**Background**

We supply grippers to machine builders, who bolt them to robot flanges and gantries and screw their own fingers to the jaws. They need a compact three-jaw self-centring pneumatic gripper for round parts. It must grip shafts from outside and rings from inside. We expect to sell 1,500 a year.

**Goals**

- Each jaw travels 6 mm at 6 bar.
- At 6 bar each jaw grips with 230 N closing and 255 N opening, measured 20 mm above the face that carries the finger.
- It carries a 3.5 kg part with a threefold reserve, at a finger friction of 0.15.
- A full stroke takes no more than 0.1 s at 6 bar.
- The same part is centred within 0.1 mm from grip to grip.
- At rest, one jaw withstands 540 N along the gripper's axis, 11.7 N m about its line of travel, and 12.6 N m about each of the two other axes.

**Constraints**

- Without fingers and fittings it fits a 75 mm circle when closed and a 90 mm circle when open, and is at most 50 mm high.
- It weighs at most 500 g.
- Mounting: three M5 socket-head screws, evenly spaced on a 56 mm circle, and two 4 mm dowels on the same circle. The screws go in from the finger side with the gripper fully assembled.
- Fingers: on each jaw two M4 screws 13 mm apart, a 4 mm locating pin and a 5 mm wide tenon.
- Air: filtered, 2 to 8 bar, through two M5 push-in fittings, both on one side.
- Sensing: customers use their own 4 mm round magnetic switches for the open and closed positions, and change them without dismantling the gripper.
- Surroundings: 5 to 60 °C, IP40.

**Design reasoning**

**What the loads ask for**

The part is gripped 20 mm above the finger face, so every newton of grip also tilts the jaw in its guide. That tilt costs force through friction. The drive therefore needs clearly more than 255 N per jaw before friction.

The strength case is 8 bar. A second case is a part that sits off centre and meets one jaw alone, which then takes the whole piston force. The static moments act on the jaw guide and its cover, not on the drive.

**One piston, and how large it can be**

One piston driving all three jaws centres the part without any timing between cylinders. The M5 bolts limit its size: on the 56 mm circle, a 5.3 mm hole comes within 25.35 mm of the axis.

A 44 mm bore leaves 3.35 mm of wall there, and 1.1 mm beside the 48.5 mm retaining ring groove. At 6 bar it gives 1,520.5 mm² × 0.6 = 912 N upward. Less the 13.93 mm rod, it gives 821 N downward. Upward opens the jaws, so the larger force serves the larger target. A 43 mm bore would keep 0.5 mm more wall beside the groove, but would open with only 252 N at the worst point of the stroke, 3 N too little.

**Levers at 4 : 3**

- **Equal lever arms** give 912 / 3 = 304 N per jaw, which leaves 16% for all friction. To gain the margin I want, the bore would have to grow to 50.8 mm and would break into the bolt holes.
- **A wedge** with the same travel ratio slides under full load. At a friction of 0.1 it gives 304 / tan(36.9° + 5.7°) = 331 N before the jaw guide takes its share.
- **An elbow lever** with arms of 9 and 6.75 mm gives 405 N opening and 365 N closing before friction, and slides only 2 to 3 mm at its pin and heads, where the wedge slides 10 mm. More than a third is left for losses.

I take the levers. The piston then travels 8 mm for 6 mm at the jaw. The arms are square to each other, so the ratio holds throughout the stroke.

At 8 bar a lever head presses on the rod with 405 N. The contact stress is √(405 × 110,000 / (π × 5 × 2.47)) ≈ 1,070 MPa, so both faces must be hard. The levers are 16MnCr5, milled from flat bar, case-hardened and ground. The piston and rod are one turned piece of 420 stainless steel, with the rod hardened and ground.

**Pivots that miss the bolt holes**

The obvious pivot is a cross hole drilled from outside. Its line lies 13.5 mm from the axis, and each bolt hole's centre is only 0.5 mm off that line, so the drill would break into the bolt holes.

Each pin therefore lies in a split bore that is open from above. A round bed in the body takes closing. Two T-shaped holders take opening, and their posts reach up to the cover.

The pin carries √(405² + 541²) = 676 N at 8 bar and bends with about 338 × 7.95 / 6.28 = 430 MPa, so I use a hardened 4 × 26 dowel. The holders are 420 stainless. At 9,000 a year their small T shape suits metal injection moulding, with ground sides and top.

**Jaws, guides and cover**

A closed T-slot would need the jaws pushed in from the rim, where they would strike the lever heads. An open slot under a cover lets each jaw drop over its lever.

The feet are 15.92 mm wide in a 16 mm slot, which leaves 0.05 mm of play after anodising. They have 0.06 mm under the cover. The jaws are 420 stainless, milled, hardened and ground.

The worst static case in the guide is 12.6 N m about the vertical with the jaw open. Only 14.6 mm of side wall then guides it, at 6 × 12,600 / (14.6² × 4.4) ≈ 80 MPa.

The cover is 4.5 mm of 6061-T6, held by nine M4 screws. Its edge is cut back to radius 23.5 at the bolts, so their heads pass with the cover on. The two wide cut-outs also open the switch slots.

**Keeping the height down**

The rod seal sits in a boss that hangs 3.5 mm below the cylinder roof and dips into a well in the piston. A flat roof would add those 3.5 mm and leave 1.5 mm below the height limit.

A 2 mm washer of moulded nitrile rubber in the well stops the opening stroke. After 0.5 mm of squeeze the piston meets the roof. Closing ends on the turned aluminium end cap.

**Body and air**

The body is 6061-T6, cut from an extrusion that already has the undercut switch slots, then milled, turned and hard anodised. At 1,500 a year I prefer this to a casting, whose pores could leak. The rod runs directly in the anodised bore.

Both M5 ports are at the back, 30° apart. The lower opens and the upper closes. A 0.1 s stroke moves 12.2 cm³ through a 2 mm airway at about 39 m/s, so I don't expect the drilling to limit the speed.

**Switching points**

Two stacks of 6 × 2 magnets ride on the piston, opposite the switch slots. The steel is magnetic, so the stacks stand 3 mm proud and rise into rooms in the roof. A 2 mm guide pin stops the piston from turning them away. I estimate 3.3 to 3.8 mT at the switch against the 2.8 mT it needs, still to be tested.

There is no wiring inside. The switch leads and the hoses are the customer's.

**Bought parts**

These are the piston seal, two O-rings, the DIN 472 ring, dowels, guide pin, magnets, countersunk screws and label. A double piloted check valve with a hand vent is packed with each gripper.

**Assembly and service**

1. The rod O-ring goes into the body. The piston follows from below with its guide pin, washer, magnets and seal.
2. The end cap and retaining ring close the base.
3. Each lever, with its pin, is lowered from above at a 40° tilt and rolled into the rod's neck.
4. Holders, jaws, cover and screws follow from above, then the label.

The cap's O-ring can be changed from the base. The piston seal can't: the levers hold the rod, so the top must come apart first.

**Check against the brief**

- **Stroke, 6 mm at 6 bar:** to be tested. Play costs 0.25 mm, which I expect the washer's give to restore from about 4 bar. At 2 bar the stroke is slightly short.
- **Closing force, 230 N:** to be tested. At the worst point of the stroke a 43 mm bore would give 232 N by estimate, and the 44 mm bore gives 232 × 821 / 780 = 244 N, a margin of 6%.
- **Opening force, 255 N:** to be tested, because the friction is a guess. At the worst point a 43 mm bore would give 252 N and miss by 3 N. The 44 mm bore should give 252 × (44 / 43)² = 264 N there, a margin of 3.5%, and about 283 N at mid-stroke.
- **Payload, 3.5 kg:** to be tested. For a part hanging straight below the gripper at 6 bar, 3 × 230 × 0.15 = 103.5 N only just covers three times the weight, 103 N.
- **Stroke time, 0.1 s:** to be tested.
- **Centring, 0.1 mm:** to be tested.
- **Static loads:** to be tested with a proof load on jaw and cover. The guide wall sees about 80 MPa by calculation.
- **Size:** met. The circle is 66 mm closed (limit 75) and 78 mm open (limit 90), and the height is 45 mm (limit 50).
- **Mass, 500 g:** met, at about 420 g.
- **Mounting, finger and air interfaces:** met. Three 5.3 mm holes for the M5 screws and two 4 mm dowel holes lie on the 56 mm circle, and the 8.5 mm screw heads pass through 9 mm recesses. Each jaw has two M4 threads 13 mm apart, a 4 mm pin hole and a 5 mm slot. Both M5 ports are at the back.
- **Sensing:** the 4 mm switches fit the 4.2 mm slots and can be changed from outside. Whether the magnets trip them is to be tested.
- **Air and temperature, 2 to 8 bar and 5 to 60 °C:** leakage and smooth running to be tested at both ends.
- **IP40:** to be tested.

**Trade-offs I accept**

- There is no spring, so the grip is lost with the air. A part could then fall on someone, so a double piloted check valve with a hand vent comes in the box with every gripper. The manual has the customer mount it beside the gripper, on short hoses to its two ports, before any part is lifted. How long it holds 3.5 kg, and what it adds to the stroke time, is to be tested. It sits on the machine, so the gripper's size, mass and model leave it out.
- Fingers longer than 20 mm, or dry guides, give less force. At 50 mm I estimate about 215 N opening and 205 N closing at worst.
- A part that meets one jaw alone triples the load on that lever. At 8 bar its pin then bends with about 1,280 MPa, which only a hardened pin stands. This case needs a test.

design.py (build123d, millimetres) builds the pieces and their assembly, and ends with product, the parts list, where each made piece names the folder of its shop programs. Its other words: bodies: what moves as one, the first standing still; joins: how the copies of a body hold; joints: a tree, each at 0 in the pose drawn; flexible: thin and springy; stops: copies that meet at the end of a range; loops: pins that close a linkage; order: each copy with the way it comes from, and how far; show: about six seconds of the product at work; stands: false if it is held, hung or bolted down; mounted: what a wall, door or bench holds; along: threaded on before the wire is fixed; yearly: how many are made in a year; spec: the ratings, loads, sizes and flows of such a product; turn: leaves its place by turning; drives: what moves each axis; tools: tool points with their payload.

FILE: design.py
"""Three-jaw self-centring pneumatic gripper, size 64: one piston, three elbow levers, three T-guided jaws."""

import math

from build123d import *


EDGE, BREAK = 0.3, 0.2  # lead-in chamfer of holes, slots and spigots; broken edges that show
POINT, SPOT_POINT = 140, 118  # of the carbide drills; of the drill that chamfers a hole where a countersink has no room
M4, M4_CORE, M4_PITCH = 4, 3.3, 0.7
M5, M5_CORE, M5_PITCH = 5, 4.2, 0.8
ANODISE = 0.03  # adds 0.015 to a face; sizes are before coating

# Layout. The jaws are drawn closed, with the piston on the end cap.
JAW_ANGLES = (-60, 60, 180)
BOLT_ANGLES = (0, 120, 240)
FRONT, BACK = JAW_ANGLES[0], BOLT_ANGLES[1]  # label and switches in front, air ports at the back
STROKE = 6  # of each jaw
PISTON_STROKE = 8

# Body, outside
BODY_D, BODY_H, BASE_CHAMFER = 64, 39, 0.4
GUIDE_W, GUIDE_Z = 16, 34  # jaw slots: width and floor
BOLT_CIRCLE, BOLT_HOLE, BOLT_RECESS = 56, 5.3, 9  # for three ISO 4762 M5 screws; ISO 273 fine holes
DOWEL_D, DOWEL_DEPTH = 4, 8  # H9, for two ISO 8734 pins
DOWEL_ANGLES = (FRONT - 90, FRONT + 90)
SWITCH_D, SWITCH_MOUTH, SWITCH_R, SWITCH_SPREAD = 4.2, 3.2, 28, 43  # C-slots for 4 mm round magnetic switches
SWITCH_ANGLES = (FRONT - SWITCH_SPREAD, FRONT + SWITCH_SPREAD)
PORT_SPREAD = 15  # M5 air ports
PORTS = {"open": (BACK - PORT_SPREAD, 8.5, 7.7), "close": (BACK + PORT_SPREAD, 22, 22.5)}  # angle, height, airway's height
PORT_FACE_D, PORT_FACE_R, PORT_THREAD, PORT_DEPTH = 12, 31.4, 6, 7.3  # for M5 push-in fittings, 10 across flats
AIRWAY_D, AIRWAY_END_R = 2, 19.5  # both airways stay 1 mm or more from the piston seal's groove

# Cylinder
BORE, ROOF_Z = 44, 22
ROD_BORE, BOSS_D, BOSS_Z = 14, 24, 18.5  # the boss carries the rod seal and dips into the piston
RELIEF_D, RELIEF_Z = 45, 8.8  # the lower airway ends in this relief, which the piston seal passes without touching
LEAD_L = 1  # unbroken lead-in from the relief to the bore
CORD, GLAND_W, GLAND_DEPTH, ROD_GLAND_DEPTH = 1.5, 2, 1.2, 1.25  # the cap's O-ring is squeezed 20%, the rod's 15%
ROD_RING_ID, ROD_RING_Z, CAP_RING_ID = 13.5, 20.3, 43

# Retaining ring and end cap
MOUTH_D, MOUTH_LEAD = 46, 0.6  # the cap's seat; the O-ring meets a lead-in at the mouth and another past the groove
RING_GROOVE_D, RING_GROOVE_W = 48.5, 1.85  # DIN 472 groove for a 46 bore
RING_Z = 1.5  # the lip is shorter than the standard's 3.8: it bears only 1.3 kN, at 30 MPa
RING_T, RING_B, RING_LUG, RING_HOLE, RING_GAP = 1.75, 4.3, 6.2, 2.5, 7  # DIN 472
CAP_D, CAP_T, CAP_RECESS_D, CAP_RECESS = MOUTH_D - 0.1, 4, 35, 1  # its rim leaves an air gap under the piston
CAP_Z, CAP_PLAY = RING_Z + RING_T, 0.2  # room to snap the ring in; air or piston keeps the cap down on it
MOUTH_Z = CAP_Z + CAP_T + CAP_PLAY

# Levers: arms at a right angle, 4 : 3, so a jaw travels three quarters as far as the piston at every point
PIVOT_R, PIVOT_Z, ROD_ARM = 13.5, 29, 9
JAW_ARM = ROD_ARM * STROKE / PISTON_STROKE
SWING = math.degrees(math.asin(STROKE / 2 / JAW_ARM))  # to each side of upright
LEVEL = math.cos(math.radians(SWING))  # what an arm spans at either end of the stroke
LEVER_W, HUB_D, WAIST_R, HEAD_TIP = 5, 7.5, 1.75, 1.4  # each head is cut off so far past its centre
SHANK_ROOT, SHANK_END = 3.8, 2.9  # the rod's arm tapers from hub to head
SOCKET_W, HEAD_PLAY = 5, 0.06  # the rod's neck and the jaw's pocket, which take the heads
HEAD_D = SOCKET_W - HEAD_PLAY
PIN_D, PIN_L, PIN_LEAD, LEVER_BORE = 4, 26, 0.63, 4.03  # ISO 8734 pin; it runs on under the posts of both holders
ROLL_R, ROLL_Z, ROLL_ANGLE = 6.1, 31.25, 40  # a lever with its pin is lowered tilted, and rolls into the neck about this point
POCKET_W, POCKET_Z, POCKET_END = 5.2, 23.2, 19
DIP_Z, DIP_END, DIP_CORNER = 22.4, 11, 1.6  # the pocket is deeper over the boss, where the head rolls in

# Pivots: each pin lies in a split bore. The body's bed takes closing, down and outward; the holders' grooves take opening.
SEAT_W, SEAT_END, SEAT_Z = 5.8, PIN_L / 2, PIVOT_Z - 0.6  # cross slot
BED_D = PIN_D + 0.12  # wider than the holders let the pin move, so its edges bear nothing
BED_Z = PIVOT_Z + (BED_D - PIN_D) / 2
LEG_Z = PIVOT_Z - 2.5  # floor of the round pockets that end the slot

# Pin holders, measured from the lever's middle and the pin's axis. Each sits on the pin alone.
HOLDER_T, HOLDER_PLAY = SEAT_W - ANODISE - 0.04, 0.04  # sides and top are ground; the play is that under the cover
HOLDER_H = BODY_H - PIVOT_Z - HOLDER_PLAY
HOLDER_TIP, HOLDER_POST = 5.4, 8.3  # the middle of the pin's bearing lies under the post, so a holder doesn't tip
HOLDER_OVER, HOLDER_FILLET, HOLDER_CLEAR = 4.7, 0.5, 0.2  # top of the arm; skirt and leg stay clear of their floors
GROOVE_D, GROOVE_END = PIN_D + 0.04, PIN_L / 2 + 0.35  # its end stops the pin
HOLDER_BACK, LEG_D = SEAT_END + SEAT_W / 2 - 0.1, SEAT_W - 0.3  # the leg's pocket keeps the post off the jaw

# Jaws, measured from the locating hole
JAW_R, JAW_L, JAW_W, JAW_H = 21.8, 21, 10, 11
FOOT_W, FOOT_H = GUIDE_W - 0.08, BODY_H - GUIDE_Z - 0.06  # ground to a running fit
FOOT_CORNER, NECK_ROOT, KEY_ROOT, POCKET_ROOT = 1, 0.25, 0.38, 0.76  # the roots are rounded for the quench
NOSE_R, NOSE_W, NOSE_ANGLE = 2, 4.6, 120  # the three feet nearly meet at the axis
FOOT_LEAD, FOOT_LEAD_ANGLE = 0.25, 15  # at the foot's inner corners, which cross the pins' slots
NOSE_BEVEL = 1.8  # clears the rod's head, even with the jaw lagging by its play
JAW_POCKET_X, JAW_POCKET_L, JAW_POCKET_DEPTH = PIVOT_R - STROKE / 2 - JAW_R, 10.5, 3.7
KEY_W, KEY_DEPTH = 5, 2.5  # cross slot for the finger's tenon
FINGER_PITCH, FINGER_THREAD, FINGER_DRILL, FINGER_MOUTH = 13, 6, 7.1, 0.1  # two M4 for the finger
LOCATOR_D, LOCATOR_DEPTH = 4, 4.5  # H8, for an ISO 8734 pin
REAM_STOCK, REAM_RUNOUT = 0.2, 0.7  # a reamed hole's drill is so much smaller and deeper

# Cover and its screws
COVER_D, COVER_T, COVER_CORNER = 63.6, 4.5, 0.6
BEVEL_W, BEVEL_ANGLE = 1.5, 30  # round the top of the rim
BEVEL_H = BEVEL_W * math.tan(math.radians(BEVEL_ANGLE))
WINDOW_W, WINDOW_R, WINDOW_CORNER = 10.4, 9.3, 2  # slots for the jaws' necks
SCALLOP_R = (BOLT_CIRCLE - BOLT_RECESS) / 2  # as deep as the recess, so a bolt's head passes with the cover on
SCALLOP_ANGLE, SCALLOP_CORNER = 44, 4  # each scallop also opens a switch slot
INNER_SCREW_R, OUTER_SCREW = 14, (23.8, 12)  # the outer ones along and across a jaw
SCREW_HOLE, COUNTERSINK_D = 4.3, 8
SCREW_L, SCREW_HEAD_D, SCREW_RIM = 10, 7.4, 0.1  # DIN 965 M4 x 10, whose heads are 7.14 to 7.5
SCREW_HEAD_H = SCREW_RIM + (SCREW_HEAD_D - M4) / 2
CROSS_D, CROSS_W, CROSS_DEPTH = 4.4, 0.8, 2.3  # recess H2
SCREW_THREAD, SCREW_DRILL = 6.8, 7.9  # in the body
SCREW_Z = BODY_H + COVER_T - (COUNTERSINK_D - SCREW_HEAD_D) / 2 + SCREW_RIM

# Piston, measured from the underside of its rim
PISTON_Z, PISTON_D, PISTON_T = 8, BORE - 0.15, 5.5
STOP_D, STOP_H = 32, PISTON_Z - (CAP_Z + CAP_T - CAP_RECESS)  # lands on the end cap
ROD_D, ROD_HEAD_H, ROD_HEAD_CHAMFER = ROD_BORE - ANODISE - 0.04, 2.8, 1.8  # ground to a running fit
NECK_Z = PIVOT_Z - PISTON_STROKE / 2 - SOCKET_W / 2 - PISTON_Z
ROD_NECK_D, ROD_NECK_ROOT = 5.2, 1  # ground with its shoulders; the roots are rounded for the quench and for a grip with one jaw
ROD_TOP = NECK_Z + SOCKET_W + ROD_HEAD_H
WELL_D, WELL_DEPTH, WELL_ROOT = 26, 5, 0.38  # recess for the bumper and the body's boss
SEAL_ID, SEAL_W, SEAL_GROOVE_W, SEAL_LAND = 40, 1.9, 2.15, 1.8  # for the piston seal 44 x 40 x 1.9
SEAL_SQUEEZE, SEAL_LIP, SEAL_WAIST = 0.13, 0.8, 1.2  # the squeeze is that of each lip
BLEED_D, BLEED_DEPTH, BLEED_ANGLE = 2, 0.4, JAW_ANGLES[2]  # lets the air past the lands to the seal
MAGNET_D, MAGNET_T, MAGNET_PLAY = 6, 2, 0.2  # N35, two stacks of two, all north pole up, for switches of 2.8 mT
MAGNET_R = 15.6  # facing the switches, and back from the steel rim, which would give a second switching point
MAGNET_DEPTH, MAGNET_GAP = 1, 5.6  # they stand proud, so the steel doesn't screen them; their seats open into the well
MAGNET_ROOM_D, MAGNET_ROOM_H = MAGNET_D + 1, 2 * MAGNET_T - MAGNET_DEPTH + 0.5  # in the cylinder's roof
GUIDE_PIN_D, GUIDE_PIN_L, GUIDE_PIN_R, GUIDE_PIN_IN = 2, 14, 17.8, 3.5  # keeps the piston from turning
GUIDE_PIN_SEAT, GUIDE_SEAT_DEPTH = 2.03, 3.7  # bonded with retaining compound at a set height
GUIDE_HOLE_D, GUIDE_HOLE_DEPTH = 2.2, 10.7  # free in the body, even with the bumper squeezed

# Bumper, 80 Shore A. It gives about 0.2 mm at 2 bar; after 0.5 mm, a quarter of its thickness, the piston meets the roof.
BUMPER_D, BUMPER_ID = 25, 13.4  # stretched by 4% over the rod
BUMPER_T = BOSS_Z - (PISTON_Z + PISTON_T - WELL_DEPTH + PISTON_STROKE)
VENTS, VENT_W, VENT_FLOOR, VENT_DEPTH = 4, 2.4, 1.2, 0.5  # radial air grooves in each face

# Label
LABEL_W, LABEL_H, LABEL_T, LABEL_CORNER, LABEL_Z, LABEL_ANGLE = 20.5, 13.5, 0.1, 1, 9.5, FRONT + 3

HANGING = (Align.CENTER, Align.CENTER, Align.MAX)
STANDING = (Align.CENTER, Align.CENTER, Align.MIN)
OUTWARD = (Align.MIN, Align.CENTER)


def polar(r, angle, across=0):
    """The point r out along a direction, and across to the left of it."""
    a = math.radians(angle)
    return r * math.cos(a) - across * math.sin(a), r * math.sin(a) + across * math.cos(a)


def turned(angles):
    """A place on the axis for each direction."""
    return [Rot(0, 0, angle) for angle in angles]


def cone_height(d, angle=POINT):
    return d / 2 / math.tan(math.radians(angle / 2))


SCREW_POINTS = [polar(OUTER_SCREW[0], a, side * OUTER_SCREW[1]) for a in JAW_ANGLES for side in (-1, 1)]
SCREW_POINTS += [polar(INNER_SCREW_R, a) for a in BOLT_ANGLES]
BOLT_POINTS = [polar(BOLT_CIRCLE / 2, a) for a in BOLT_ANGLES]
DOWEL_POINTS = [polar(BOLT_CIRCLE / 2, a) for a in DOWEL_ANGLES]
MAGNET_POINTS = [polar(MAGNET_R, a) for a in SWITCH_ANGLES]
GUIDE_PIN_POINT = polar(GUIDE_PIN_R, BACK)


def blind_hole(d, depth, drill_d, drill_depth, point=POINT, mouth=EDGE, sink=90):
    """A tapped or reamed hole below z = 0: its chamfer, its finished length, and the drilled end."""
    with BuildPart() as hole:
        Cone(d / 2, d / 2 + mouth, cone_height(2 * mouth, sink), align=HANGING)
        Cylinder(d / 2, depth, align=HANGING)
        Cylinder(drill_d / 2, drill_depth, align=HANGING)
        if point < 180:
            with Locations((0, 0, -drill_depth)):
                Cone(0, drill_d / 2, cone_height(drill_d, point), align=HANGING)
    return hole.part


def reamed_hole(d, depth, sink=90):
    return blind_hole(d, depth, round(d - REAM_STOCK, 1), depth + REAM_RUNOUT, sink=sink)


def switch_slots():
    with BuildSketch() as slots:
        with Locations(*turned(SWITCH_ANGLES)), Locations((SWITCH_R, 0)):
            Circle(SWITCH_D / 2)
            Rectangle(BODY_D / 2, SWITCH_MOUTH, align=OUTWARD)
    return slots.sketch


def bolt_notches(angles):
    with BuildSketch() as notches:
        with Locations(*turned(angles)), Locations((BOLT_CIRCLE / 2, 0)):
            Circle(BOLT_RECESS / 2)
            Rectangle(BOLT_RECESS, BOLT_RECESS, align=OUTWARD)
    return notches.sketch


def guide_lands():
    """What is left of the body's top between the jaw guides and the pins' cross slots."""
    with BuildSketch() as lands:
        Circle(BODY_D / 2)
        with Locations(*turned(JAW_ANGLES)):
            Rectangle(BODY_D, GUIDE_W, align=OUTWARD, mode=Mode.SUBTRACT)
            with Locations((PIVOT_R, 0)):
                SlotCenterToCenter(2 * SEAT_END, SEAT_W, rotation=90, mode=Mode.SUBTRACT)
        add(bolt_notches(BOLT_ANGLES), mode=Mode.SUBTRACT)
        add(switch_slots(), mode=Mode.SUBTRACT)
    return lands.sketch


def is_guide_edge(edge):
    """A land's edge along a jaw guide or a cross slot, as against one on the outside."""
    middle = edge @ 0.5
    return math.hypot(middle.X, middle.Y) < (BOLT_CIRCLE - BOLT_RECESS) / 2 or any(
        abs(polar(middle.X, -a, middle.Y)[1]) < GUIDE_W / 2 + EDGE and polar(middle.X, -a, middle.Y)[0] > 0 for a in JAW_ANGLES)


def make_body():
    rod_gland_r, groove_top = ROD_BORE / 2 + ROD_GLAND_DEPTH, RING_Z + RING_GROOVE_W
    with BuildPart() as body:
        # Barrel with the end cap's seat, the cylinder, the boss and the rod bore
        with BuildSketch(Plane.XZ):
            Polygon(
                (MOUTH_D / 2 + EDGE, 0), (BODY_D / 2 - BASE_CHAMFER, 0), (BODY_D / 2, BASE_CHAMFER), (BODY_D / 2, BODY_H),
                (ROD_BORE / 2, BODY_H), (ROD_BORE / 2, BOSS_Z + EDGE), (ROD_BORE / 2 + EDGE, BOSS_Z), (BOSS_D / 2, BOSS_Z),
                (BOSS_D / 2, ROOF_Z), (BORE / 2, ROOF_Z), (BORE / 2, RELIEF_Z + LEAD_L), (RELIEF_D / 2, RELIEF_Z),
                (RELIEF_D / 2, MOUTH_Z), (MOUTH_D / 2, MOUTH_Z), (MOUTH_D / 2, groove_top + MOUTH_LEAD),
                (MOUTH_D / 2 + EDGE, groove_top), (MOUTH_D / 2, groove_top), (MOUTH_D / 2, MOUTH_LEAD), align=None)
            with Locations((0, RING_Z)):
                Rectangle(RING_GROOVE_D / 2, RING_GROOVE_W, align=Align.MIN, mode=Mode.SUBTRACT)
            with Locations((0, ROD_RING_Z)):
                Rectangle(rod_gland_r, GLAND_W, align=OUTWARD, mode=Mode.SUBTRACT)
        revolve(axis=Axis.Z)
        extrude(switch_slots(), BODY_H, mode=Mode.SUBTRACT)

        # Jaw guides, bolt recesses, lever pockets and the pins' cross slots
        with BuildSketch(Plane.XY.offset(GUIDE_Z)):
            with Locations(*turned(JAW_ANGLES)):
                Rectangle(BODY_D, GUIDE_W, align=OUTWARD)
            add(bolt_notches(BOLT_ANGLES))
        extrude(amount=BODY_H, mode=Mode.SUBTRACT)
        with BuildSketch(Plane.XY.offset(POCKET_Z)):
            with Locations(*turned(JAW_ANGLES)), Locations((POCKET_END / 2, 0)):
                SlotCenterToCenter(POCKET_END, POCKET_W)
        extrude(amount=BODY_H, mode=Mode.SUBTRACT)
        with BuildSketch(Plane.XY.offset(DIP_Z)):
            with Locations(*turned(JAW_ANGLES)):
                RectangleRounded(DIP_END, POCKET_W, DIP_CORNER, align=OUTWARD)
        extrude(amount=BODY_H, mode=Mode.SUBTRACT)
        with BuildSketch(Plane.XY.offset(SEAT_Z)):
            with Locations(*turned(JAW_ANGLES)), Locations((PIVOT_R, 0)):
                SlotCenterToCenter(2 * SEAT_END, SEAT_W, rotation=90)
        extrude(amount=BODY_H, mode=Mode.SUBTRACT)
        with BuildSketch(Plane.XY.offset(LEG_Z)):  # pockets for the holders' legs
            with Locations(*turned(JAW_ANGLES)), Locations((PIVOT_R, 0)), GridLocations(0, 2 * SEAT_END, 1, 2):
                Circle(SEAT_W / 2)
        extrude(amount=SEAT_Z - LEG_Z, mode=Mode.SUBTRACT)
        with Locations(*turned(JAW_ANGLES)), Locations((PIVOT_R, 0, BED_Z)):  # the pins' round beds
            Cylinder(BED_D / 2, 2 * SEAT_END, rotation=(90, 0, 0), mode=Mode.SUBTRACT)
        chamfer(body.edges().group_by(Axis.Z)[-1].filter_by(is_guide_edge), EDGE)
        chamfer([edge for edge in body.edges().group_by(Axis.Z)[-1] if not is_guide_edge(edge)], BREAK)
        with BuildSketch(Plane.XY.offset(GUIDE_Z)):  # lead-in of the lever pockets
            with Locations(*turned(JAW_ANGLES)), Locations(((POCKET_END + ROD_BORE / 3) / 2, 0)):
                SlotCenterToCenter(POCKET_END - ROD_BORE / 3, POCKET_W + 2 * EDGE)
        extrude(amount=-2 * EDGE, taper=45, mode=Mode.SUBTRACT)

        # Holes from the top
        with Locations(Plane.XY.offset(BODY_H)), Locations(*SCREW_POINTS):
            add(blind_hole(M4, SCREW_THREAD, M4_CORE, SCREW_DRILL), mode=Mode.SUBTRACT)
        with Locations(Plane.XY.offset(GUIDE_Z)), Locations(*BOLT_POINTS):
            CounterSinkHole(BOLT_HOLE / 2, BOLT_HOLE / 2 + EDGE, GUIDE_Z, SPOT_POINT)

        # Holes from the base
        with Locations(*[Location(point, (180, 0, 0)) for point in BOLT_POINTS]):
            Cone(BOLT_HOLE / 2, BOLT_HOLE / 2 + EDGE, EDGE, align=HANGING, mode=Mode.SUBTRACT)
        with Locations(*[Location(point, (180, 0, 0)) for point in DOWEL_POINTS]):
            add(reamed_hole(DOWEL_D, DOWEL_DEPTH), mode=Mode.SUBTRACT)
        with Locations(Plane.XY.offset(ROOF_Z)), Locations(*MAGNET_POINTS):
            Cylinder(MAGNET_ROOM_D / 2, MAGNET_ROOM_H, align=STANDING, mode=Mode.SUBTRACT)
        with Locations(Location((*GUIDE_PIN_POINT, ROOF_Z), (180, 0, 0))):
            Cylinder(GUIDE_HOLE_D / 2, GUIDE_HOLE_DEPTH, align=HANGING, mode=Mode.SUBTRACT)
            Cone(0, GUIDE_HOLE_D / 2 + EDGE, cone_height(GUIDE_HOLE_D + 2 * EDGE, SPOT_POINT), align=HANGING, mode=Mode.SUBTRACT)

        # Air ports: the lower one opens the jaws, the upper one closes them
        for angle, z, airway_z in PORTS.values():
            with Locations(Plane((*polar(PORT_FACE_R, angle), z), x_dir=(0, 0, 1), z_dir=(*polar(1, angle), 0))):
                Cylinder(PORT_FACE_D / 2, BODY_D / 2 - PORT_FACE_R, align=STANDING, mode=Mode.SUBTRACT)
                add(blind_hole(M5, PORT_THREAD, M5_CORE, PORT_DEPTH, point=180), mode=Mode.SUBTRACT)
                with Locations((airway_z - z, 0)):
                    Cylinder(AIRWAY_D / 2, PORT_FACE_R - AIRWAY_END_R, align=HANGING, mode=Mode.SUBTRACT)
    return body.part


def scallop():
    """The wide cut-out of the cover, about +x."""
    with BuildSketch() as cut:
        Polygon((0, 0), polar(COVER_D, -SCALLOP_ANGLE / 2), polar(COVER_D, SCALLOP_ANGLE / 2), align=None)
        Circle(SCALLOP_R, mode=Mode.SUBTRACT)
        fillet(cut.vertices().group_by(Axis.X)[0], SCALLOP_CORNER)
    return cut.sketch


def cover_outline():
    with BuildSketch() as outline:
        Circle(COVER_D / 2)
        with Locations(*turned(JAW_ANGLES)), Locations((WINDOW_R, 0)):
            RectangleRounded(COVER_D, WINDOW_W, WINDOW_CORNER, align=OUTWARD, mode=Mode.SUBTRACT)
        with Locations(*turned(a for a in BOLT_ANGLES if a != BACK)):
            add(scallop(), mode=Mode.SUBTRACT)
        add(bolt_notches([BACK]), mode=Mode.SUBTRACT)
        fillet([v for v in outline.vertices() if math.hypot(v.X, v.Y) > COVER_D / 2 - BEVEL_W], COVER_CORNER)
    return outline.sketch


def make_cover():
    with BuildPart() as cover:
        extrude(cover_outline(), COVER_T)
        with BuildSketch(Plane.XZ):
            Polygon((COVER_D / 2 - BEVEL_W, COVER_T), (COVER_D / 2 + BEVEL_W, COVER_T - 2 * BEVEL_H), (COVER_D / 2 + BEVEL_W, COVER_T), align=None)
        revolve(axis=Axis.Z, mode=Mode.SUBTRACT)
        with BuildSketch():  # lead-in for the jaws' necks
            with Locations(*turned(JAW_ANGLES)), Locations((WINDOW_R - EDGE, 0)):
                RectangleRounded(COVER_D / 2, WINDOW_W + 2 * EDGE, WINDOW_CORNER + EDGE, align=OUTWARD)
        extrude(amount=2 * EDGE, taper=45, mode=Mode.SUBTRACT)
        with Locations(Plane.XY.offset(COVER_T)), Locations(*SCREW_POINTS):
            CounterSinkHole(SCREW_HOLE / 2, COUNTERSINK_D / 2, counter_sink_angle=90)
    return cover.part


def foot_outline(width=FOOT_W):
    """The jaw's foot from above: a blunt point toward the axis, a lead on each flank, cut corners at the rim."""
    tip, end, eased = NOSE_R - JAW_R, JAW_L / 2, FOOT_W / 2 - FOOT_LEAD
    shoulder = tip + cone_height(2 * eased - NOSE_W, NOSE_ANGLE)
    flank = shoulder + (width / 2 - eased) / math.tan(math.radians(FOOT_LEAD_ANGLE))
    corner = FOOT_CORNER + (width - FOOT_W) / 2
    half = [(end, FOOT_W / 2 - FOOT_CORNER), (end - corner, width / 2), (flank, width / 2), (shoulder, eased), (tip, NOSE_W / 2)]
    with BuildSketch() as outline:
        Polygon(*half, *[(x, -y) for x, y in reversed(half)], align=None)
    return outline.sketch


def make_jaw():
    tip = NOSE_R - JAW_R
    with BuildPart() as jaw:
        extrude(foot_outline(), FOOT_H)
        with BuildSketch():
            with Locations((JAW_POCKET_X, 0)):
                SlotOverall(JAW_POCKET_L, SOCKET_W, rotation=90)
        extrude(amount=JAW_POCKET_DEPTH, mode=Mode.SUBTRACT)
        fillet(jaw.edges().filter_by_position(Axis.Z, JAW_POCKET_DEPTH - EDGE, JAW_POCKET_DEPTH + EDGE), POCKET_ROOT)
        chamfer(jaw.edges().group_by(Axis.Z)[0], EDGE)
        with BuildSketch(Plane.XZ):
            Polygon((tip, 0), (tip + NOSE_BEVEL, 0), (tip, NOSE_BEVEL), align=None)
        extrude(amount=FOOT_W, both=True, mode=Mode.SUBTRACT)

        # Neck with the two pads
        with Locations((0, 0, FOOT_H)):
            Box(JAW_L, JAW_W, JAW_H - FOOT_H, align=STANDING)
        ledge = jaw.faces().filter_by(Axis.Z).sort_by(Axis.Z)[-2]
        fillet([edge for edge in ledge.edges() if abs(edge.center().Y) <= JAW_W / 2 + NECK_ROOT and edge.center().X >= -JAW_L / 2 - NECK_ROOT], NECK_ROOT)
        with Locations((0, 0, JAW_H)):
            Box(KEY_W, FOOT_W, KEY_DEPTH, align=HANGING, mode=Mode.SUBTRACT)
        fillet(jaw.edges().filter_by(Axis.Y).group_by(Axis.Z)[-2], KEY_ROOT)
        chamfer(jaw.edges().group_by(Axis.Z)[-1], BREAK)
        with Locations((0, 0, JAW_H)), GridLocations(FINGER_PITCH, 0, 2, 1):
            add(blind_hole(M4, FINGER_THREAD, M4_CORE, FINGER_DRILL, mouth=FINGER_MOUTH), mode=Mode.SUBTRACT)
        with Locations((0, 0, JAW_H - KEY_DEPTH)):
            add(reamed_hole(LOCATOR_D, LOCATOR_DEPTH, SPOT_POINT), mode=Mode.SUBTRACT)
    return jaw.part


def lever_outline():
    """The jaw's arm points to +y and the rod's arm to -x. Arcs that touch hub and head form the waists."""
    to_hub, to_head = HUB_D / 2 + WAIST_R, HEAD_D / 2 + WAIST_R
    along = (to_hub**2 - to_head**2 + JAW_ARM**2) / (2 * JAW_ARM)
    waist = Vector(along, math.sqrt(to_hub**2 - along**2))  # the arcs' centres, along an arm and beside it
    root_y, end_y = SHANK_ROOT / 2 + WAIST_R, SHANK_END / 2 + WAIST_R
    root, end = Vector(math.sqrt(to_hub**2 - root_y**2), root_y), Vector(ROD_ARM - math.sqrt(to_head**2 - end_y**2), end_y)
    crook = [(-waist.Y, waist.X), (-root.X, root.Y)]
    with BuildSketch() as outline:
        Circle(HUB_D / 2)
        Polygon((0, 0), *crook, align=None)  # web between the arms
        for angle, arm, centres in ((90, JAW_ARM, [waist]), (180, ROD_ARM, [end, root])):
            with BuildSketch(mode=Mode.PRIVATE) as limb:
                Polygon((0, 0), (arm, 0), *centres, align=None)
                mirror(about=Plane.XZ)
                with Locations((arm, 0)):
                    Circle(HEAD_D / 2)
                with Locations((arm + HEAD_TIP, 0)):
                    Rectangle(HEAD_D, HEAD_D, align=OUTWARD, mode=Mode.SUBTRACT)
            add(limb.sketch, rotation=angle)
        with Locations((waist.Y, waist.X)):
            Circle(WAIST_R, mode=Mode.SUBTRACT)
        for a, b in (crook, *[[(-p.X, side * p.Y) for p in (root, end)] for side in (-1, 1)]):
            SlotCenterPoint((Vector(a) + Vector(b)) / 2, b, 2 * WAIST_R, mode=Mode.SUBTRACT)
    return outline.sketch


def make_lever():
    with BuildPart() as lever:
        extrude(lever_outline(), LEVER_W / 2, both=True)
        Hole(LEVER_BORE / 2)
        mouths = [face.inner_wires()[0].edge() for face in lever.faces().filter_by(Axis.Z)]
        chamfer(mouths, EDGE)
    return lever.part


def holder_groove(depth=PIN_D):
    """The pin's room in a holder: round above, open below, with a lead-in where it meets the pin's end."""
    foot = LEG_Z + HOLDER_CLEAR - PIVOT_Z
    with BuildPart() as groove:
        with BuildSketch(Plane.YZ):
            with Locations((0, (PIN_D - GROOVE_D) / 2)):
                Circle(GROOVE_D / 2)
                Rectangle(GROOVE_D, depth, align=(Align.CENTER, Align.MAX))
        extrude(amount=GROOVE_END)
        with BuildSketch(Plane.XZ):
            Polygon((GROOVE_END, foot + 2 * EDGE), (GROOVE_END, -depth), (GROOVE_END + 2 * EDGE, -depth), (GROOVE_END + 2 * EDGE, foot), align=None)
        extrude(amount=GROOVE_D / 2, both=True)
    return groove.part


def make_pin_holder():
    """A T that stands in the cross slot: the grooved arm caps the pin, the leg stops it, the post reaches the cover."""
    skirt = SEAT_Z + HOLDER_CLEAR - PIVOT_Z
    with BuildPart() as holder:
        with BuildSketch(Plane.XY.offset(skirt)):
            SlotOverall(2 * HOLDER_BACK, HOLDER_T)
        extrude(amount=HOLDER_H - skirt)
        with BuildSketch(Plane.XZ) as side:
            Polygon(
                (HOLDER_TIP, skirt), (PIN_L, skirt), (PIN_L, HOLDER_H), (HOLDER_POST, HOLDER_H), (HOLDER_POST, HOLDER_OVER),
                (HOLDER_TIP, HOLDER_OVER), align=None)
            fillet(side.vertices().sort_by_distance((HOLDER_POST, HOLDER_OVER))[0], HOLDER_FILLET)
        extrude(amount=HOLDER_T, both=True, mode=Mode.INTERSECT)
        chamfer(holder.edges().group_by(Axis.Z)[-1], BREAK)
        with Locations((SEAT_END, 0, skirt)):
            Cylinder(LEG_D / 2, SEAT_Z - LEG_Z, align=HANGING)
        chamfer(holder.edges().group_by(Axis.Z)[0], EDGE)
        add(holder_groove(), mode=Mode.SUBTRACT)
    return holder.part


def make_piston():
    """Its rod is hardened and ground, as the levers' heads press on the neck's shoulders with 1070 MPa at 8 bar. The disc stays soft."""
    rim, rod, floor, neck_top = PISTON_D / 2, ROD_D / 2, PISTON_T - WELL_DEPTH, NECK_Z + SOCKET_W
    with BuildPart() as piston:
        with BuildSketch(Plane.XZ) as section:
            Polygon(
                (0, -STOP_H), (STOP_D / 2 - EDGE, -STOP_H), (STOP_D / 2, EDGE - STOP_H), (STOP_D / 2, 0), (rim - EDGE, 0),
                (rim, EDGE), (rim, PISTON_T - EDGE), (rim - EDGE, PISTON_T), (WELL_D / 2, PISTON_T), (WELL_D / 2, floor),
                (rod, floor), (rod, NECK_Z - EDGE), (rod - EDGE, NECK_Z), (ROD_NECK_D / 2, NECK_Z), (ROD_NECK_D / 2, neck_top),
                (rod - EDGE, neck_top), (rod, neck_top + EDGE), (rod, ROD_TOP - ROD_HEAD_CHAMFER), (rod - ROD_HEAD_CHAMFER, ROD_TOP),
                (0, ROD_TOP), align=None)
            fillet([section.vertices().sort_by_distance((r, floor))[0] for r in (rod, WELL_D / 2)], WELL_ROOT)
            fillet([section.vertices().sort_by_distance((ROD_NECK_D / 2, z))[0] for z in (NECK_Z, neck_top)], ROD_NECK_ROOT)
            with Locations((SEAL_ID / 2, SEAL_LAND)):
                Rectangle(rim, SEAL_GROOVE_W, align=Align.MIN, mode=Mode.SUBTRACT)
        revolve(axis=Axis.Z)
        with BuildSketch(Plane.XY.offset(PISTON_T)):  # the magnets' seats
            with Locations(*turned(SWITCH_ANGLES)), Locations((MAGNET_R, 0)):
                Circle((MAGNET_D + MAGNET_PLAY) / 2)
                Rectangle(MAGNET_D, MAGNET_GAP, align=(Align.MAX, Align.CENTER))
        extrude(amount=-MAGNET_DEPTH, mode=Mode.SUBTRACT)
        with Locations((0, 0, PISTON_T)):
            with Locations(GUIDE_PIN_POINT):
                add(reamed_hole(GUIDE_PIN_SEAT, GUIDE_SEAT_DEPTH, SPOT_POINT), mode=Mode.SUBTRACT)
            with Locations(polar(rim - BLEED_DEPTH + BLEED_D / 2, BLEED_ANGLE)):
                Cylinder(BLEED_D / 2, PISTON_T, align=HANGING, mode=Mode.SUBTRACT)
    return piston.part


def make_end_cap():
    with BuildPart() as cap:
        Cylinder(CAP_D / 2, CAP_T, align=STANDING)
        with Locations((0, 0, CAP_T)):
            Cylinder(CAP_RECESS_D / 2, CAP_RECESS, align=HANGING, mode=Mode.SUBTRACT)
        rims = cap.edges().group_by(Axis.Z)
        chamfer(rims[0] + rims[-1], EDGE)
        with BuildSketch(Plane.XZ):
            with Locations((MOUTH_D / 2 - GLAND_DEPTH, CAP_T / 2)):
                Rectangle(GLAND_DEPTH, GLAND_W, align=OUTWARD)
        revolve(axis=Axis.Z, mode=Mode.SUBTRACT)
    return cap.part


def make_bumper():
    with BuildPart() as bumper:
        with BuildSketch():
            Circle(BUMPER_D / 2)
            Circle(BUMPER_ID / 2, mode=Mode.SUBTRACT)
        extrude(amount=BUMPER_T / 2, both=True)
        for k in range(VENTS):  # each cut runs right across; those of the two faces alternate
            side = 1 if k % 2 else -1
            with BuildSketch(Plane.XZ.rotated((0, 0, k * 180 / VENTS))):
                face, floor = side * BUMPER_T / 2, side * (BUMPER_T / 2 - VENT_DEPTH)
                Polygon((-VENT_W / 2, face), (-VENT_FLOOR / 2, floor), (VENT_FLOOR / 2, floor), (VENT_W / 2, face), align=None)
            extrude(amount=BUMPER_D, both=True, mode=Mode.SUBTRACT)
    return bumper.part


def make_piston_seal():
    """Double-acting profile seal: two round lips and a waist that springs."""
    inner, outer = SEAL_ID / 2 - SEAL_SQUEEZE, BORE / 2 + SEAL_SQUEEZE
    with BuildPart() as seal:
        with BuildSketch(Plane.XZ):
            with Locations((inner + SEAL_LIP / 2, 0), (outer - SEAL_LIP / 2, 0)):
                SlotOverall(SEAL_W, SEAL_LIP, rotation=90)
            with Locations(((inner + outer) / 2, 0)):
                Rectangle(outer - inner - SEAL_LIP, SEAL_WAIST)
        revolve(axis=Axis.Z)
    return seal.part


def make_o_ring(bore):
    with BuildPart() as ring:
        Torus((bore + CORD) / 2, CORD / 2)
    return ring.part


def make_rod_o_ring():
    return make_o_ring(ROD_RING_ID)


def make_cap_o_ring():
    return make_o_ring(CAP_RING_ID)


def make_retaining_ring():
    outer = RING_GROOVE_D / 2
    reach, across = outer - RING_LUG + RING_HOLE, RING_GAP / 2 + RING_HOLE
    turn = math.asin(across / reach)
    with BuildPart() as ring:
        with BuildSketch() as flat:
            Circle(outer + RING_B)
            with Locations((0, -0.2 * RING_B)):
                Circle(outer - 0.8 * RING_B, mode=Mode.SUBTRACT)  # off centre: the ring thins toward its lugs
            with Locations(Rot(0, 0, math.degrees(turn))), Locations((-RING_GAP / 4, -outer)):
                Rectangle(2 * RING_HOLE + RING_GAP / 2, 2 * RING_LUG)
            mirror(about=Plane.YZ)
            Circle(outer, mode=Mode.INTERSECT)
            Rectangle(RING_GAP, 2 * outer, align=(Align.CENTER, Align.MAX), mode=Mode.SUBTRACT)
            fillet(flat.vertices(), 0.2 * RING_B)
            with Locations(*[(side * across, -reach * math.cos(turn)) for side in (-1, 1)]):
                Circle(RING_HOLE / 2, mode=Mode.SUBTRACT)  # for the pliers
        extrude(amount=RING_T)
    return ring.part


def make_lever_pin():
    with BuildPart() as pin:
        with Locations((0, 0, PIN_LEAD)):
            Cylinder(PIN_D / 2, PIN_L - PIN_LEAD, align=STANDING)
        fillet(pin.edges().sort_by(Axis.Z)[-1], 0.08 * PIN_D)
        Cone(PIN_D / 2 - PIN_LEAD * math.tan(math.radians(15)), PIN_D / 2, PIN_LEAD, align=STANDING)
    return pin.part


def make_guide_pin():
    with BuildPart() as pin:
        Cylinder(GUIDE_PIN_D / 2, GUIDE_PIN_L, align=STANDING)
        chamfer(pin.edges().filter_by(GeomType.CIRCLE), GUIDE_PIN_D / 10)
    return pin.part


def make_magnet():
    with BuildPart() as magnet:
        Cylinder(MAGNET_D / 2, MAGNET_T, align=STANDING)
        chamfer(magnet.edges().filter_by(GeomType.CIRCLE), 0.15)
    return magnet.part


def make_cover_screw():
    with BuildPart() as screw:
        with BuildSketch(Plane.XZ):
            Polygon(
                (0, 0), (0, -SCREW_L), (M4 / 2 - EDGE, -SCREW_L), (M4 / 2, EDGE - SCREW_L), (M4 / 2, -SCREW_HEAD_H),
                (SCREW_HEAD_D / 2, -SCREW_RIM), (SCREW_HEAD_D / 2, 0), align=None)
        revolve(axis=Axis.Z)
        for plane in (Plane.XZ, Plane.YZ):
            with BuildSketch(plane):
                Polygon((CROSS_D / 2, 0), (-CROSS_D / 2, 0), (-CROSS_W, -CROSS_DEPTH), (CROSS_W, -CROSS_DEPTH), align=None)
            extrude(amount=CROSS_W / 2, both=True, mode=Mode.SUBTRACT)
        with BuildSketch():
            RegularPolygon(2 * CROSS_W, 4)
        extrude(amount=-CROSS_DEPTH, taper=15, mode=Mode.SUBTRACT)
    return screw.part


def make_label():
    chord = BODY_D * math.sin(LABEL_W / BODY_D)
    with BuildPart() as label:
        with BuildSketch(Plane.YZ):
            RectangleRounded(chord, LABEL_H, LABEL_CORNER)
        extrude(amount=BODY_D)
        Cylinder(BODY_D / 2 + LABEL_T, BODY_H, mode=Mode.INTERSECT)
        Cylinder(BODY_D / 2, BODY_H, mode=Mode.SUBTRACT)
    return label.part

if __name__ == "__main__":
    jaw, lever, lever_pin, holder = make_jaw(), make_lever(), make_lever_pin(), make_pin_holder()
    magnet, screw = make_magnet(), make_cover_screw()
    stations = turned(JAW_ANGLES)
    pivot = Pos(PIVOT_R, 0, PIVOT_Z)
    piston_top = PISTON_Z + PISTON_T
    assembly = Compound(children=[
        Location((0, 0, 0)) * make_body(),  # Body-1
        Location((0, 0, ROD_RING_Z)) * make_rod_o_ring(),  # Rod O-ring-1
        Location((0, 0, PISTON_Z)) * make_piston(),  # Piston-1
        Location((0, 0, PISTON_Z + SEAL_LAND + SEAL_GROOVE_W / 2)) * make_piston_seal(),  # Piston seal-1
        Location((0, 0, piston_top - WELL_DEPTH + BUMPER_T / 2)) * make_bumper(),  # Bumper-1
        *[Pos(x, y, piston_top - MAGNET_DEPTH + k * MAGNET_T) * magnet for k in range(2) for x, y in MAGNET_POINTS],  # Magnet
        Location((*GUIDE_PIN_POINT, piston_top - GUIDE_PIN_IN)) * make_guide_pin(),  # Guide pin-1
        Location((0, 0, CAP_Z)) * make_end_cap(),  # End cap-1
        Location((0, 0, CAP_Z + CAP_T / 2)) * make_cap_o_ring(),  # Cap O-ring-1
        Location((0, 0, RING_Z), (0, 0, BACK + 90)) * make_retaining_ring(),  # Retaining ring-1
        *[at * pivot * Rot(0, -SWING, 0) * Rot(90, 0, 0) * lever for at in stations],  # Lever
        *[at * pivot * Pos(0, -PIN_L / 2, 0) * Rot(-90, 0, 0) * lever_pin for at in stations],  # Lever pin
        *[at * pivot * Rot(0, 0, way) * holder for at in stations for way in (-90, 90)],  # Pin holder
        *[at * Pos(JAW_R, 0, GUIDE_Z) * jaw for at in stations],  # Jaw
        Location((0, 0, BODY_H)) * make_cover(),  # Cover-1
        *[Pos(x, y, SCREW_Z) * screw for x, y in SCREW_POINTS],  # Cover screw
        Location((0, 0, LABEL_Z), (0, 0, LABEL_ANGLE)) * make_label(),  # Label-1
    ])

# Air, and no electrics: 2 to 8 bar from a 5/2 valve outside, through the check valve packed with the gripper. Magnetic switches are the user's, and the slots are empty.
# The lower port lifts the piston, whose neck swings the levers and opens the jaws; the upper port closes them.
# The play of heads, pins and holders costs 0.25 mm of stroke, which the bumper's give makes up from about 4 bar.
# Greased (friction 0.1), at 6 bar and mid-stroke, a jaw opens with 283 N and closes with 258 N at a finger 20 mm above the pads;
# with 325 and 295 N at the pads, and 236 and 216 N at 50 mm.
BAR, BAR_MOST, OPENING_TIME = 6, 8, 0.083
PISTON_AREA, ROD_AREA = math.pi * BORE**2 / 4, math.pi * ROD_D**2 / 4
THRUST, PULL = round(PISTON_AREA * BAR / 10), round((PISTON_AREA - ROD_AREA) * BAR / 10)
OPENING, CLOSING = 255, 230
JAW_MOST = round(PISTON_AREA * BAR_MOST / 10 / len(JAW_ANGLES) * ROD_ARM / JAW_ARM)  # N from a lever, without friction
FZ, MX, MY, MZ = 540, 11700, 12600, 12600
PADS_Z = GUIDE_Z + JAW_H
UP, DOWN = [0, 0, 1], [0, 0, -1]
STATIONS = list(enumerate(JAW_ANGLES, 1))


def way(angle, out=1, across=0, z=0):
    return [*polar(out, angle, across), z]


product = {
    "name": "Three-jaw self-centring pneumatic gripper, size 64",
    "yearly": 1500,
    "pieces": {
        "Body": {"folder": "body", "material": "aluminium 6061-T6", "finish": "#3c3e44 anodised aluminium"},
        "Cover": {"folder": "cover", "material": "aluminium 6061-T6", "finish": "#3c3e44 anodised aluminium"},
        "End cap": {"folder": "end_cap", "material": "aluminium 6061-T6", "finish": "anodised aluminium"},
        "Piston": {"folder": "piston", "material": "stainless steel 420", "finish": "stainless steel"},
        "Jaw": {"folder": "jaw", "material": "stainless steel 420", "finish": "stainless steel"},
        "Lever": {"folder": "lever", "material": "case-hardening steel 16MnCr5", "finish": "ground steel"},
        "Pin holder": {"folder": "pin_holder", "material": "stainless steel 420", "finish": "stainless steel"},
        "Bumper": {"folder": "bumper", "material": "rubber NBR", "finish": "black rubber"},
        "Piston seal": {"bought": "pneumatic piston seal 44 x 40 x 1.9, double-acting, NBR", "material": "rubber NBR", "finish": "black rubber"},
        "Rod O-ring": {"bought": f"ORING {ROD_RING_ID}x{CORD}", "material": "rubber NBR"},
        "Cap O-ring": {"bought": f"ORING {CAP_RING_ID}x{CORD}", "material": "rubber NBR"},
        "Retaining ring": {"bought": "bore circlip DIN 472 46 x 1.75, groove 48.5 x 1.85",
                           "material": "spring steel", "finish": "blackened spring steel", "grams": 6, "flexible": True},  # squeezed in with pliers
        "Lever pin": {"bought": "hardened dowel pin 4 m6 x 26, steel, ISO 8734", "material": "hardened steel, 60 HRC", "finish": "ground steel", "grams": 2.56},
        "Guide pin": {"bought": f"ISO2338 {GUIDE_PIN_D}x{GUIDE_PIN_L}"},
        "Magnet": {"bought": f"MAGNET {MAGNET_D}x{MAGNET_T}"},
        "Cover screw": {"bought": "countersunk screw DIN 965 M4 x 10, cross recess H2, 8.8, zinc plated, with medium thread locker",
                        "material": "steel", "finish": "zinc steel",
                        "threads": [{"male": True, "d": M4, "pitch": M4_PITCH, "from": [0, 0, -SCREW_HEAD_H], "to": [0, 0, -SCREW_L]}]},
        "Label": {"bought": "self-adhesive polyester label 20.5 x 13.5, blank", "material": "PET", "finish": "white plastic", "flexible": True},
    },
    "bodies": {
        "frame": ["Body-1"],
        "piston": ["Piston-1", "Piston seal-1", "Bumper-1", "Guide pin-1", *[f"Magnet-{n}" for n in range(1, 5)]],
        **{f"lever {n}": [f"Lever-{n}"] for n, _ in STATIONS},
        **{f"jaw {n}": [f"Jaw-{n}"] for n, _ in STATIONS},
    },
    "joins": [
        ["Guide pin-1", "Piston-1", "glue"],
        ["Bumper-1", "Piston-1", "press"],  # rubber stretched over the rod
        *[[f"Magnet-{n}", "Piston-1", "glue"] for n in (1, 2)],
        *[[f"Magnet-{n + 2}", f"Magnet-{n}", "glue"] for n in (1, 2)],
        ["Label-1", "Body-1", "glue"],
    ],
    "joints": [
        {"name": "piston", "type": "slide", "on": "frame", "moves": "piston", "at": [0, 0, ROD_RING_Z], "axis": UP, "range": [0, PISTON_STROKE]},
        *[{"name": f"lever {n}", "type": "hinge", "on": "frame", "moves": f"lever {n}", "at": way(a, PIVOT_R, z=PIVOT_Z),
           "axis": way(a, 0, 1), "range": [0, 2 * SWING]} for n, a in STATIONS],
        *[{"name": f"jaw {n}", "type": "slide", "on": "frame", "moves": f"jaw {n}", "at": way(a, JAW_R, z=GUIDE_Z + FOOT_H / 2),
           "axis": way(a), "range": [0, STROKE]} for n, a in STATIONS],
    ],
    "loops": [
        *[{"type": "slot", "between": ["piston", f"lever {n}"], "at": way(a, PIVOT_R - ROD_ARM * LEVEL, z=PIVOT_Z - PISTON_STROKE / 2),
           "axis": way(a, 0, 1), "along": way(a)} for n, a in STATIONS],
        *[{"type": "slot", "between": [f"jaw {n}", f"lever {n}"], "at": way(a, PIVOT_R - STROKE / 2, z=PIVOT_Z + JAW_ARM * LEVEL),
           "axis": way(a, 0, 1), "along": UP} for n, a in STATIONS],
    ],
    "stops": [
        {"joint": "piston", "at": 0, "between": ["Piston-1", "End cap-1"]},
        {"joint": "piston", "at": PISTON_STROKE, "between": ["Bumper-1", "Body-1"]},  # where it first touches
    ],
    # The forces are those of opening; closing has nine tenths of them
    "drives": [{"joint": "piston", "by": ["Body-1", "Piston-1"], "rated": THRUST,
                "peak": round(PISTON_AREA * BAR_MOST / 10), "speed": round(PISTON_STROKE / OPENING_TIME), "brake": False}],
    "tools": [{"on": "Jaw-1", "at": way(FRONT, JAW_R, z=PADS_Z), "payload_kg": 3.5}],
    "order": [  # seals are folded or stretched into their grooves, and all that slides is greased on the way in
        {"put": ["Body-1"]},
        {"put": ["Rod O-ring-1"], "from": DOWN, "travel": 30},
        {"group": "piston", "steps": [
            {"put": ["Piston-1"]},
            {"put": ["Guide pin-1"], "from": UP, "travel": 25},
            {"put": ["Bumper-1"], "from": UP, "travel": 25},
            {"put": ["Magnet-1", "Magnet-2"], "from": UP, "travel": 20},  # both north pole up
            {"put": ["Magnet-3", "Magnet-4"], "from": UP, "travel": 20},
            {"put": ["Piston seal-1"], "from": DOWN, "travel": 10},
        ]},
        {"put": ["@piston"], "from": DOWN, "travel": 60},
        {"group": "cap", "steps": [{"put": ["End cap-1"]}, {"put": ["Cap O-ring-1"], "from": UP, "travel": 6}]},
        {"put": ["@cap"], "from": DOWN, "travel": 90},
        {"put": ["Retaining ring-1"], "from": DOWN, "travel": 100},
        # Each pin is put through its lever aside. Held by its upper head, the lever is lowered tilted and rolled into the neck
        *[{"group": f"lever {n}", "steps": [{"put": [f"Lever-{n}"]}, {"put": [f"Lever pin-{n}"], "from": way(a, 0, 1), "travel": 20}]}
          for n, a in STATIONS],
        *[{"put": [f"@lever {n}"], "turn": {"at": way(a, ROLL_R, z=ROLL_Z), "axis": way(a, 0, -1), "angle": ROLL_ANGLE},
           "from": UP, "travel": 18} for n, a in STATIONS],
        {"put": [f"Pin holder-{n}" for n in range(1, 7)], "from": UP, "travel": 34},
        {"put": [f"Jaw-{n}" for n, _ in STATIONS], "from": UP, "travel": 48},
        {"put": ["Cover-1"], "from": UP, "travel": 66},
        {"put": [f"Cover screw-{n}" for n in range(1, len(SCREW_POINTS) + 1)], "from": UP, "travel": 88},
        {"put": ["Label-1"], "from": way(LABEL_ANGLE), "travel": 10},
    ],
    "show": [
        {"move": {"piston": PISTON_STROKE}, "seconds": 1.2},  # open, to go over a part
        {"move": {"piston": PISTON_STROKE / 3}, "seconds": 1},  # grip it from outside
        {"move": {"piston": PISTON_STROKE}, "seconds": 0.8},  # let go
        {"move": {"piston": 0}, "seconds": 1.2},  # close, to go into a bore
        {"move": {"piston": 2 * PISTON_STROKE / 3}, "seconds": 1},  # grip it from inside
        {"move": {"piston": 0}, "seconds": 0.8},
    ],
    "stands": False,
    "mounted": ["Body-1"],  # by the user's three M5 bolts and two dowels
    "spec": {
        "grams": 400,
        "size": [None, BODY_D, PADS_Z],
        "ip": 40,
        "work": [
            {"drive": "piston", "by": "fluid", "out": "jaw 1", "travel": STROKE, "newtons": 3 * OPENING, "rated": THRUST},
            {"drive": "piston", "by": "fluid", "out": "jaw 1", "travel": STROKE, "newtons": 3 * CLOSING, "rated": PULL},
        ],
        "loads": [
            {"in": "Body-1", "bar": BAR_MOST},
            {"on": "Jaw-1", "newtons": FZ, "way": UP, "at": way(FRONT, JAW_R, z=PADS_Z)},
            {"on": "Jaw-1", "newtons": OPENING, "way": way(FRONT, 0, 1), "at": way(FRONT, JAW_R, z=PADS_Z + MX / OPENING)},
            {"on": "Jaw-1", "newtons": OPENING, "way": way(FRONT, -1), "at": way(FRONT, JAW_R, z=PADS_Z + MY / OPENING)},
            {"on": "Jaw-1", "newtons": OPENING, "way": way(FRONT, 0, 1), "at": way(FRONT, JAW_R + MZ / OPENING, z=PADS_Z)},
            {"joint": "jaw 1", "newtons": JAW_MOST},
        ],
        "mates": [["Body-1", "M5"], ["Body-1", f"PCD {BOLT_CIRCLE}"], ["Jaw-1", "M4"]],
        "flows": [
            {"of": "air", "bar": BAR_MOST, "bore": AIRWAY_D, "in": way(PORTS["open"][0], PORT_FACE_R - 1, z=PORTS["open"][1]),
             "out": way(FRONT, (STOP_D + CAP_RECESS_D) / 4, z=PISTON_Z - STOP_H / 2)},
            {"of": "air", "bar": BAR_MOST, "bore": AIRWAY_D, "in": way(PORTS["close"][0], PORT_FACE_R - 1, z=PORTS["close"][1]),
             "out": way(FRONT, (BOSS_D + BORE) / 4, z=BOSS_Z)},
        ],
    },
}
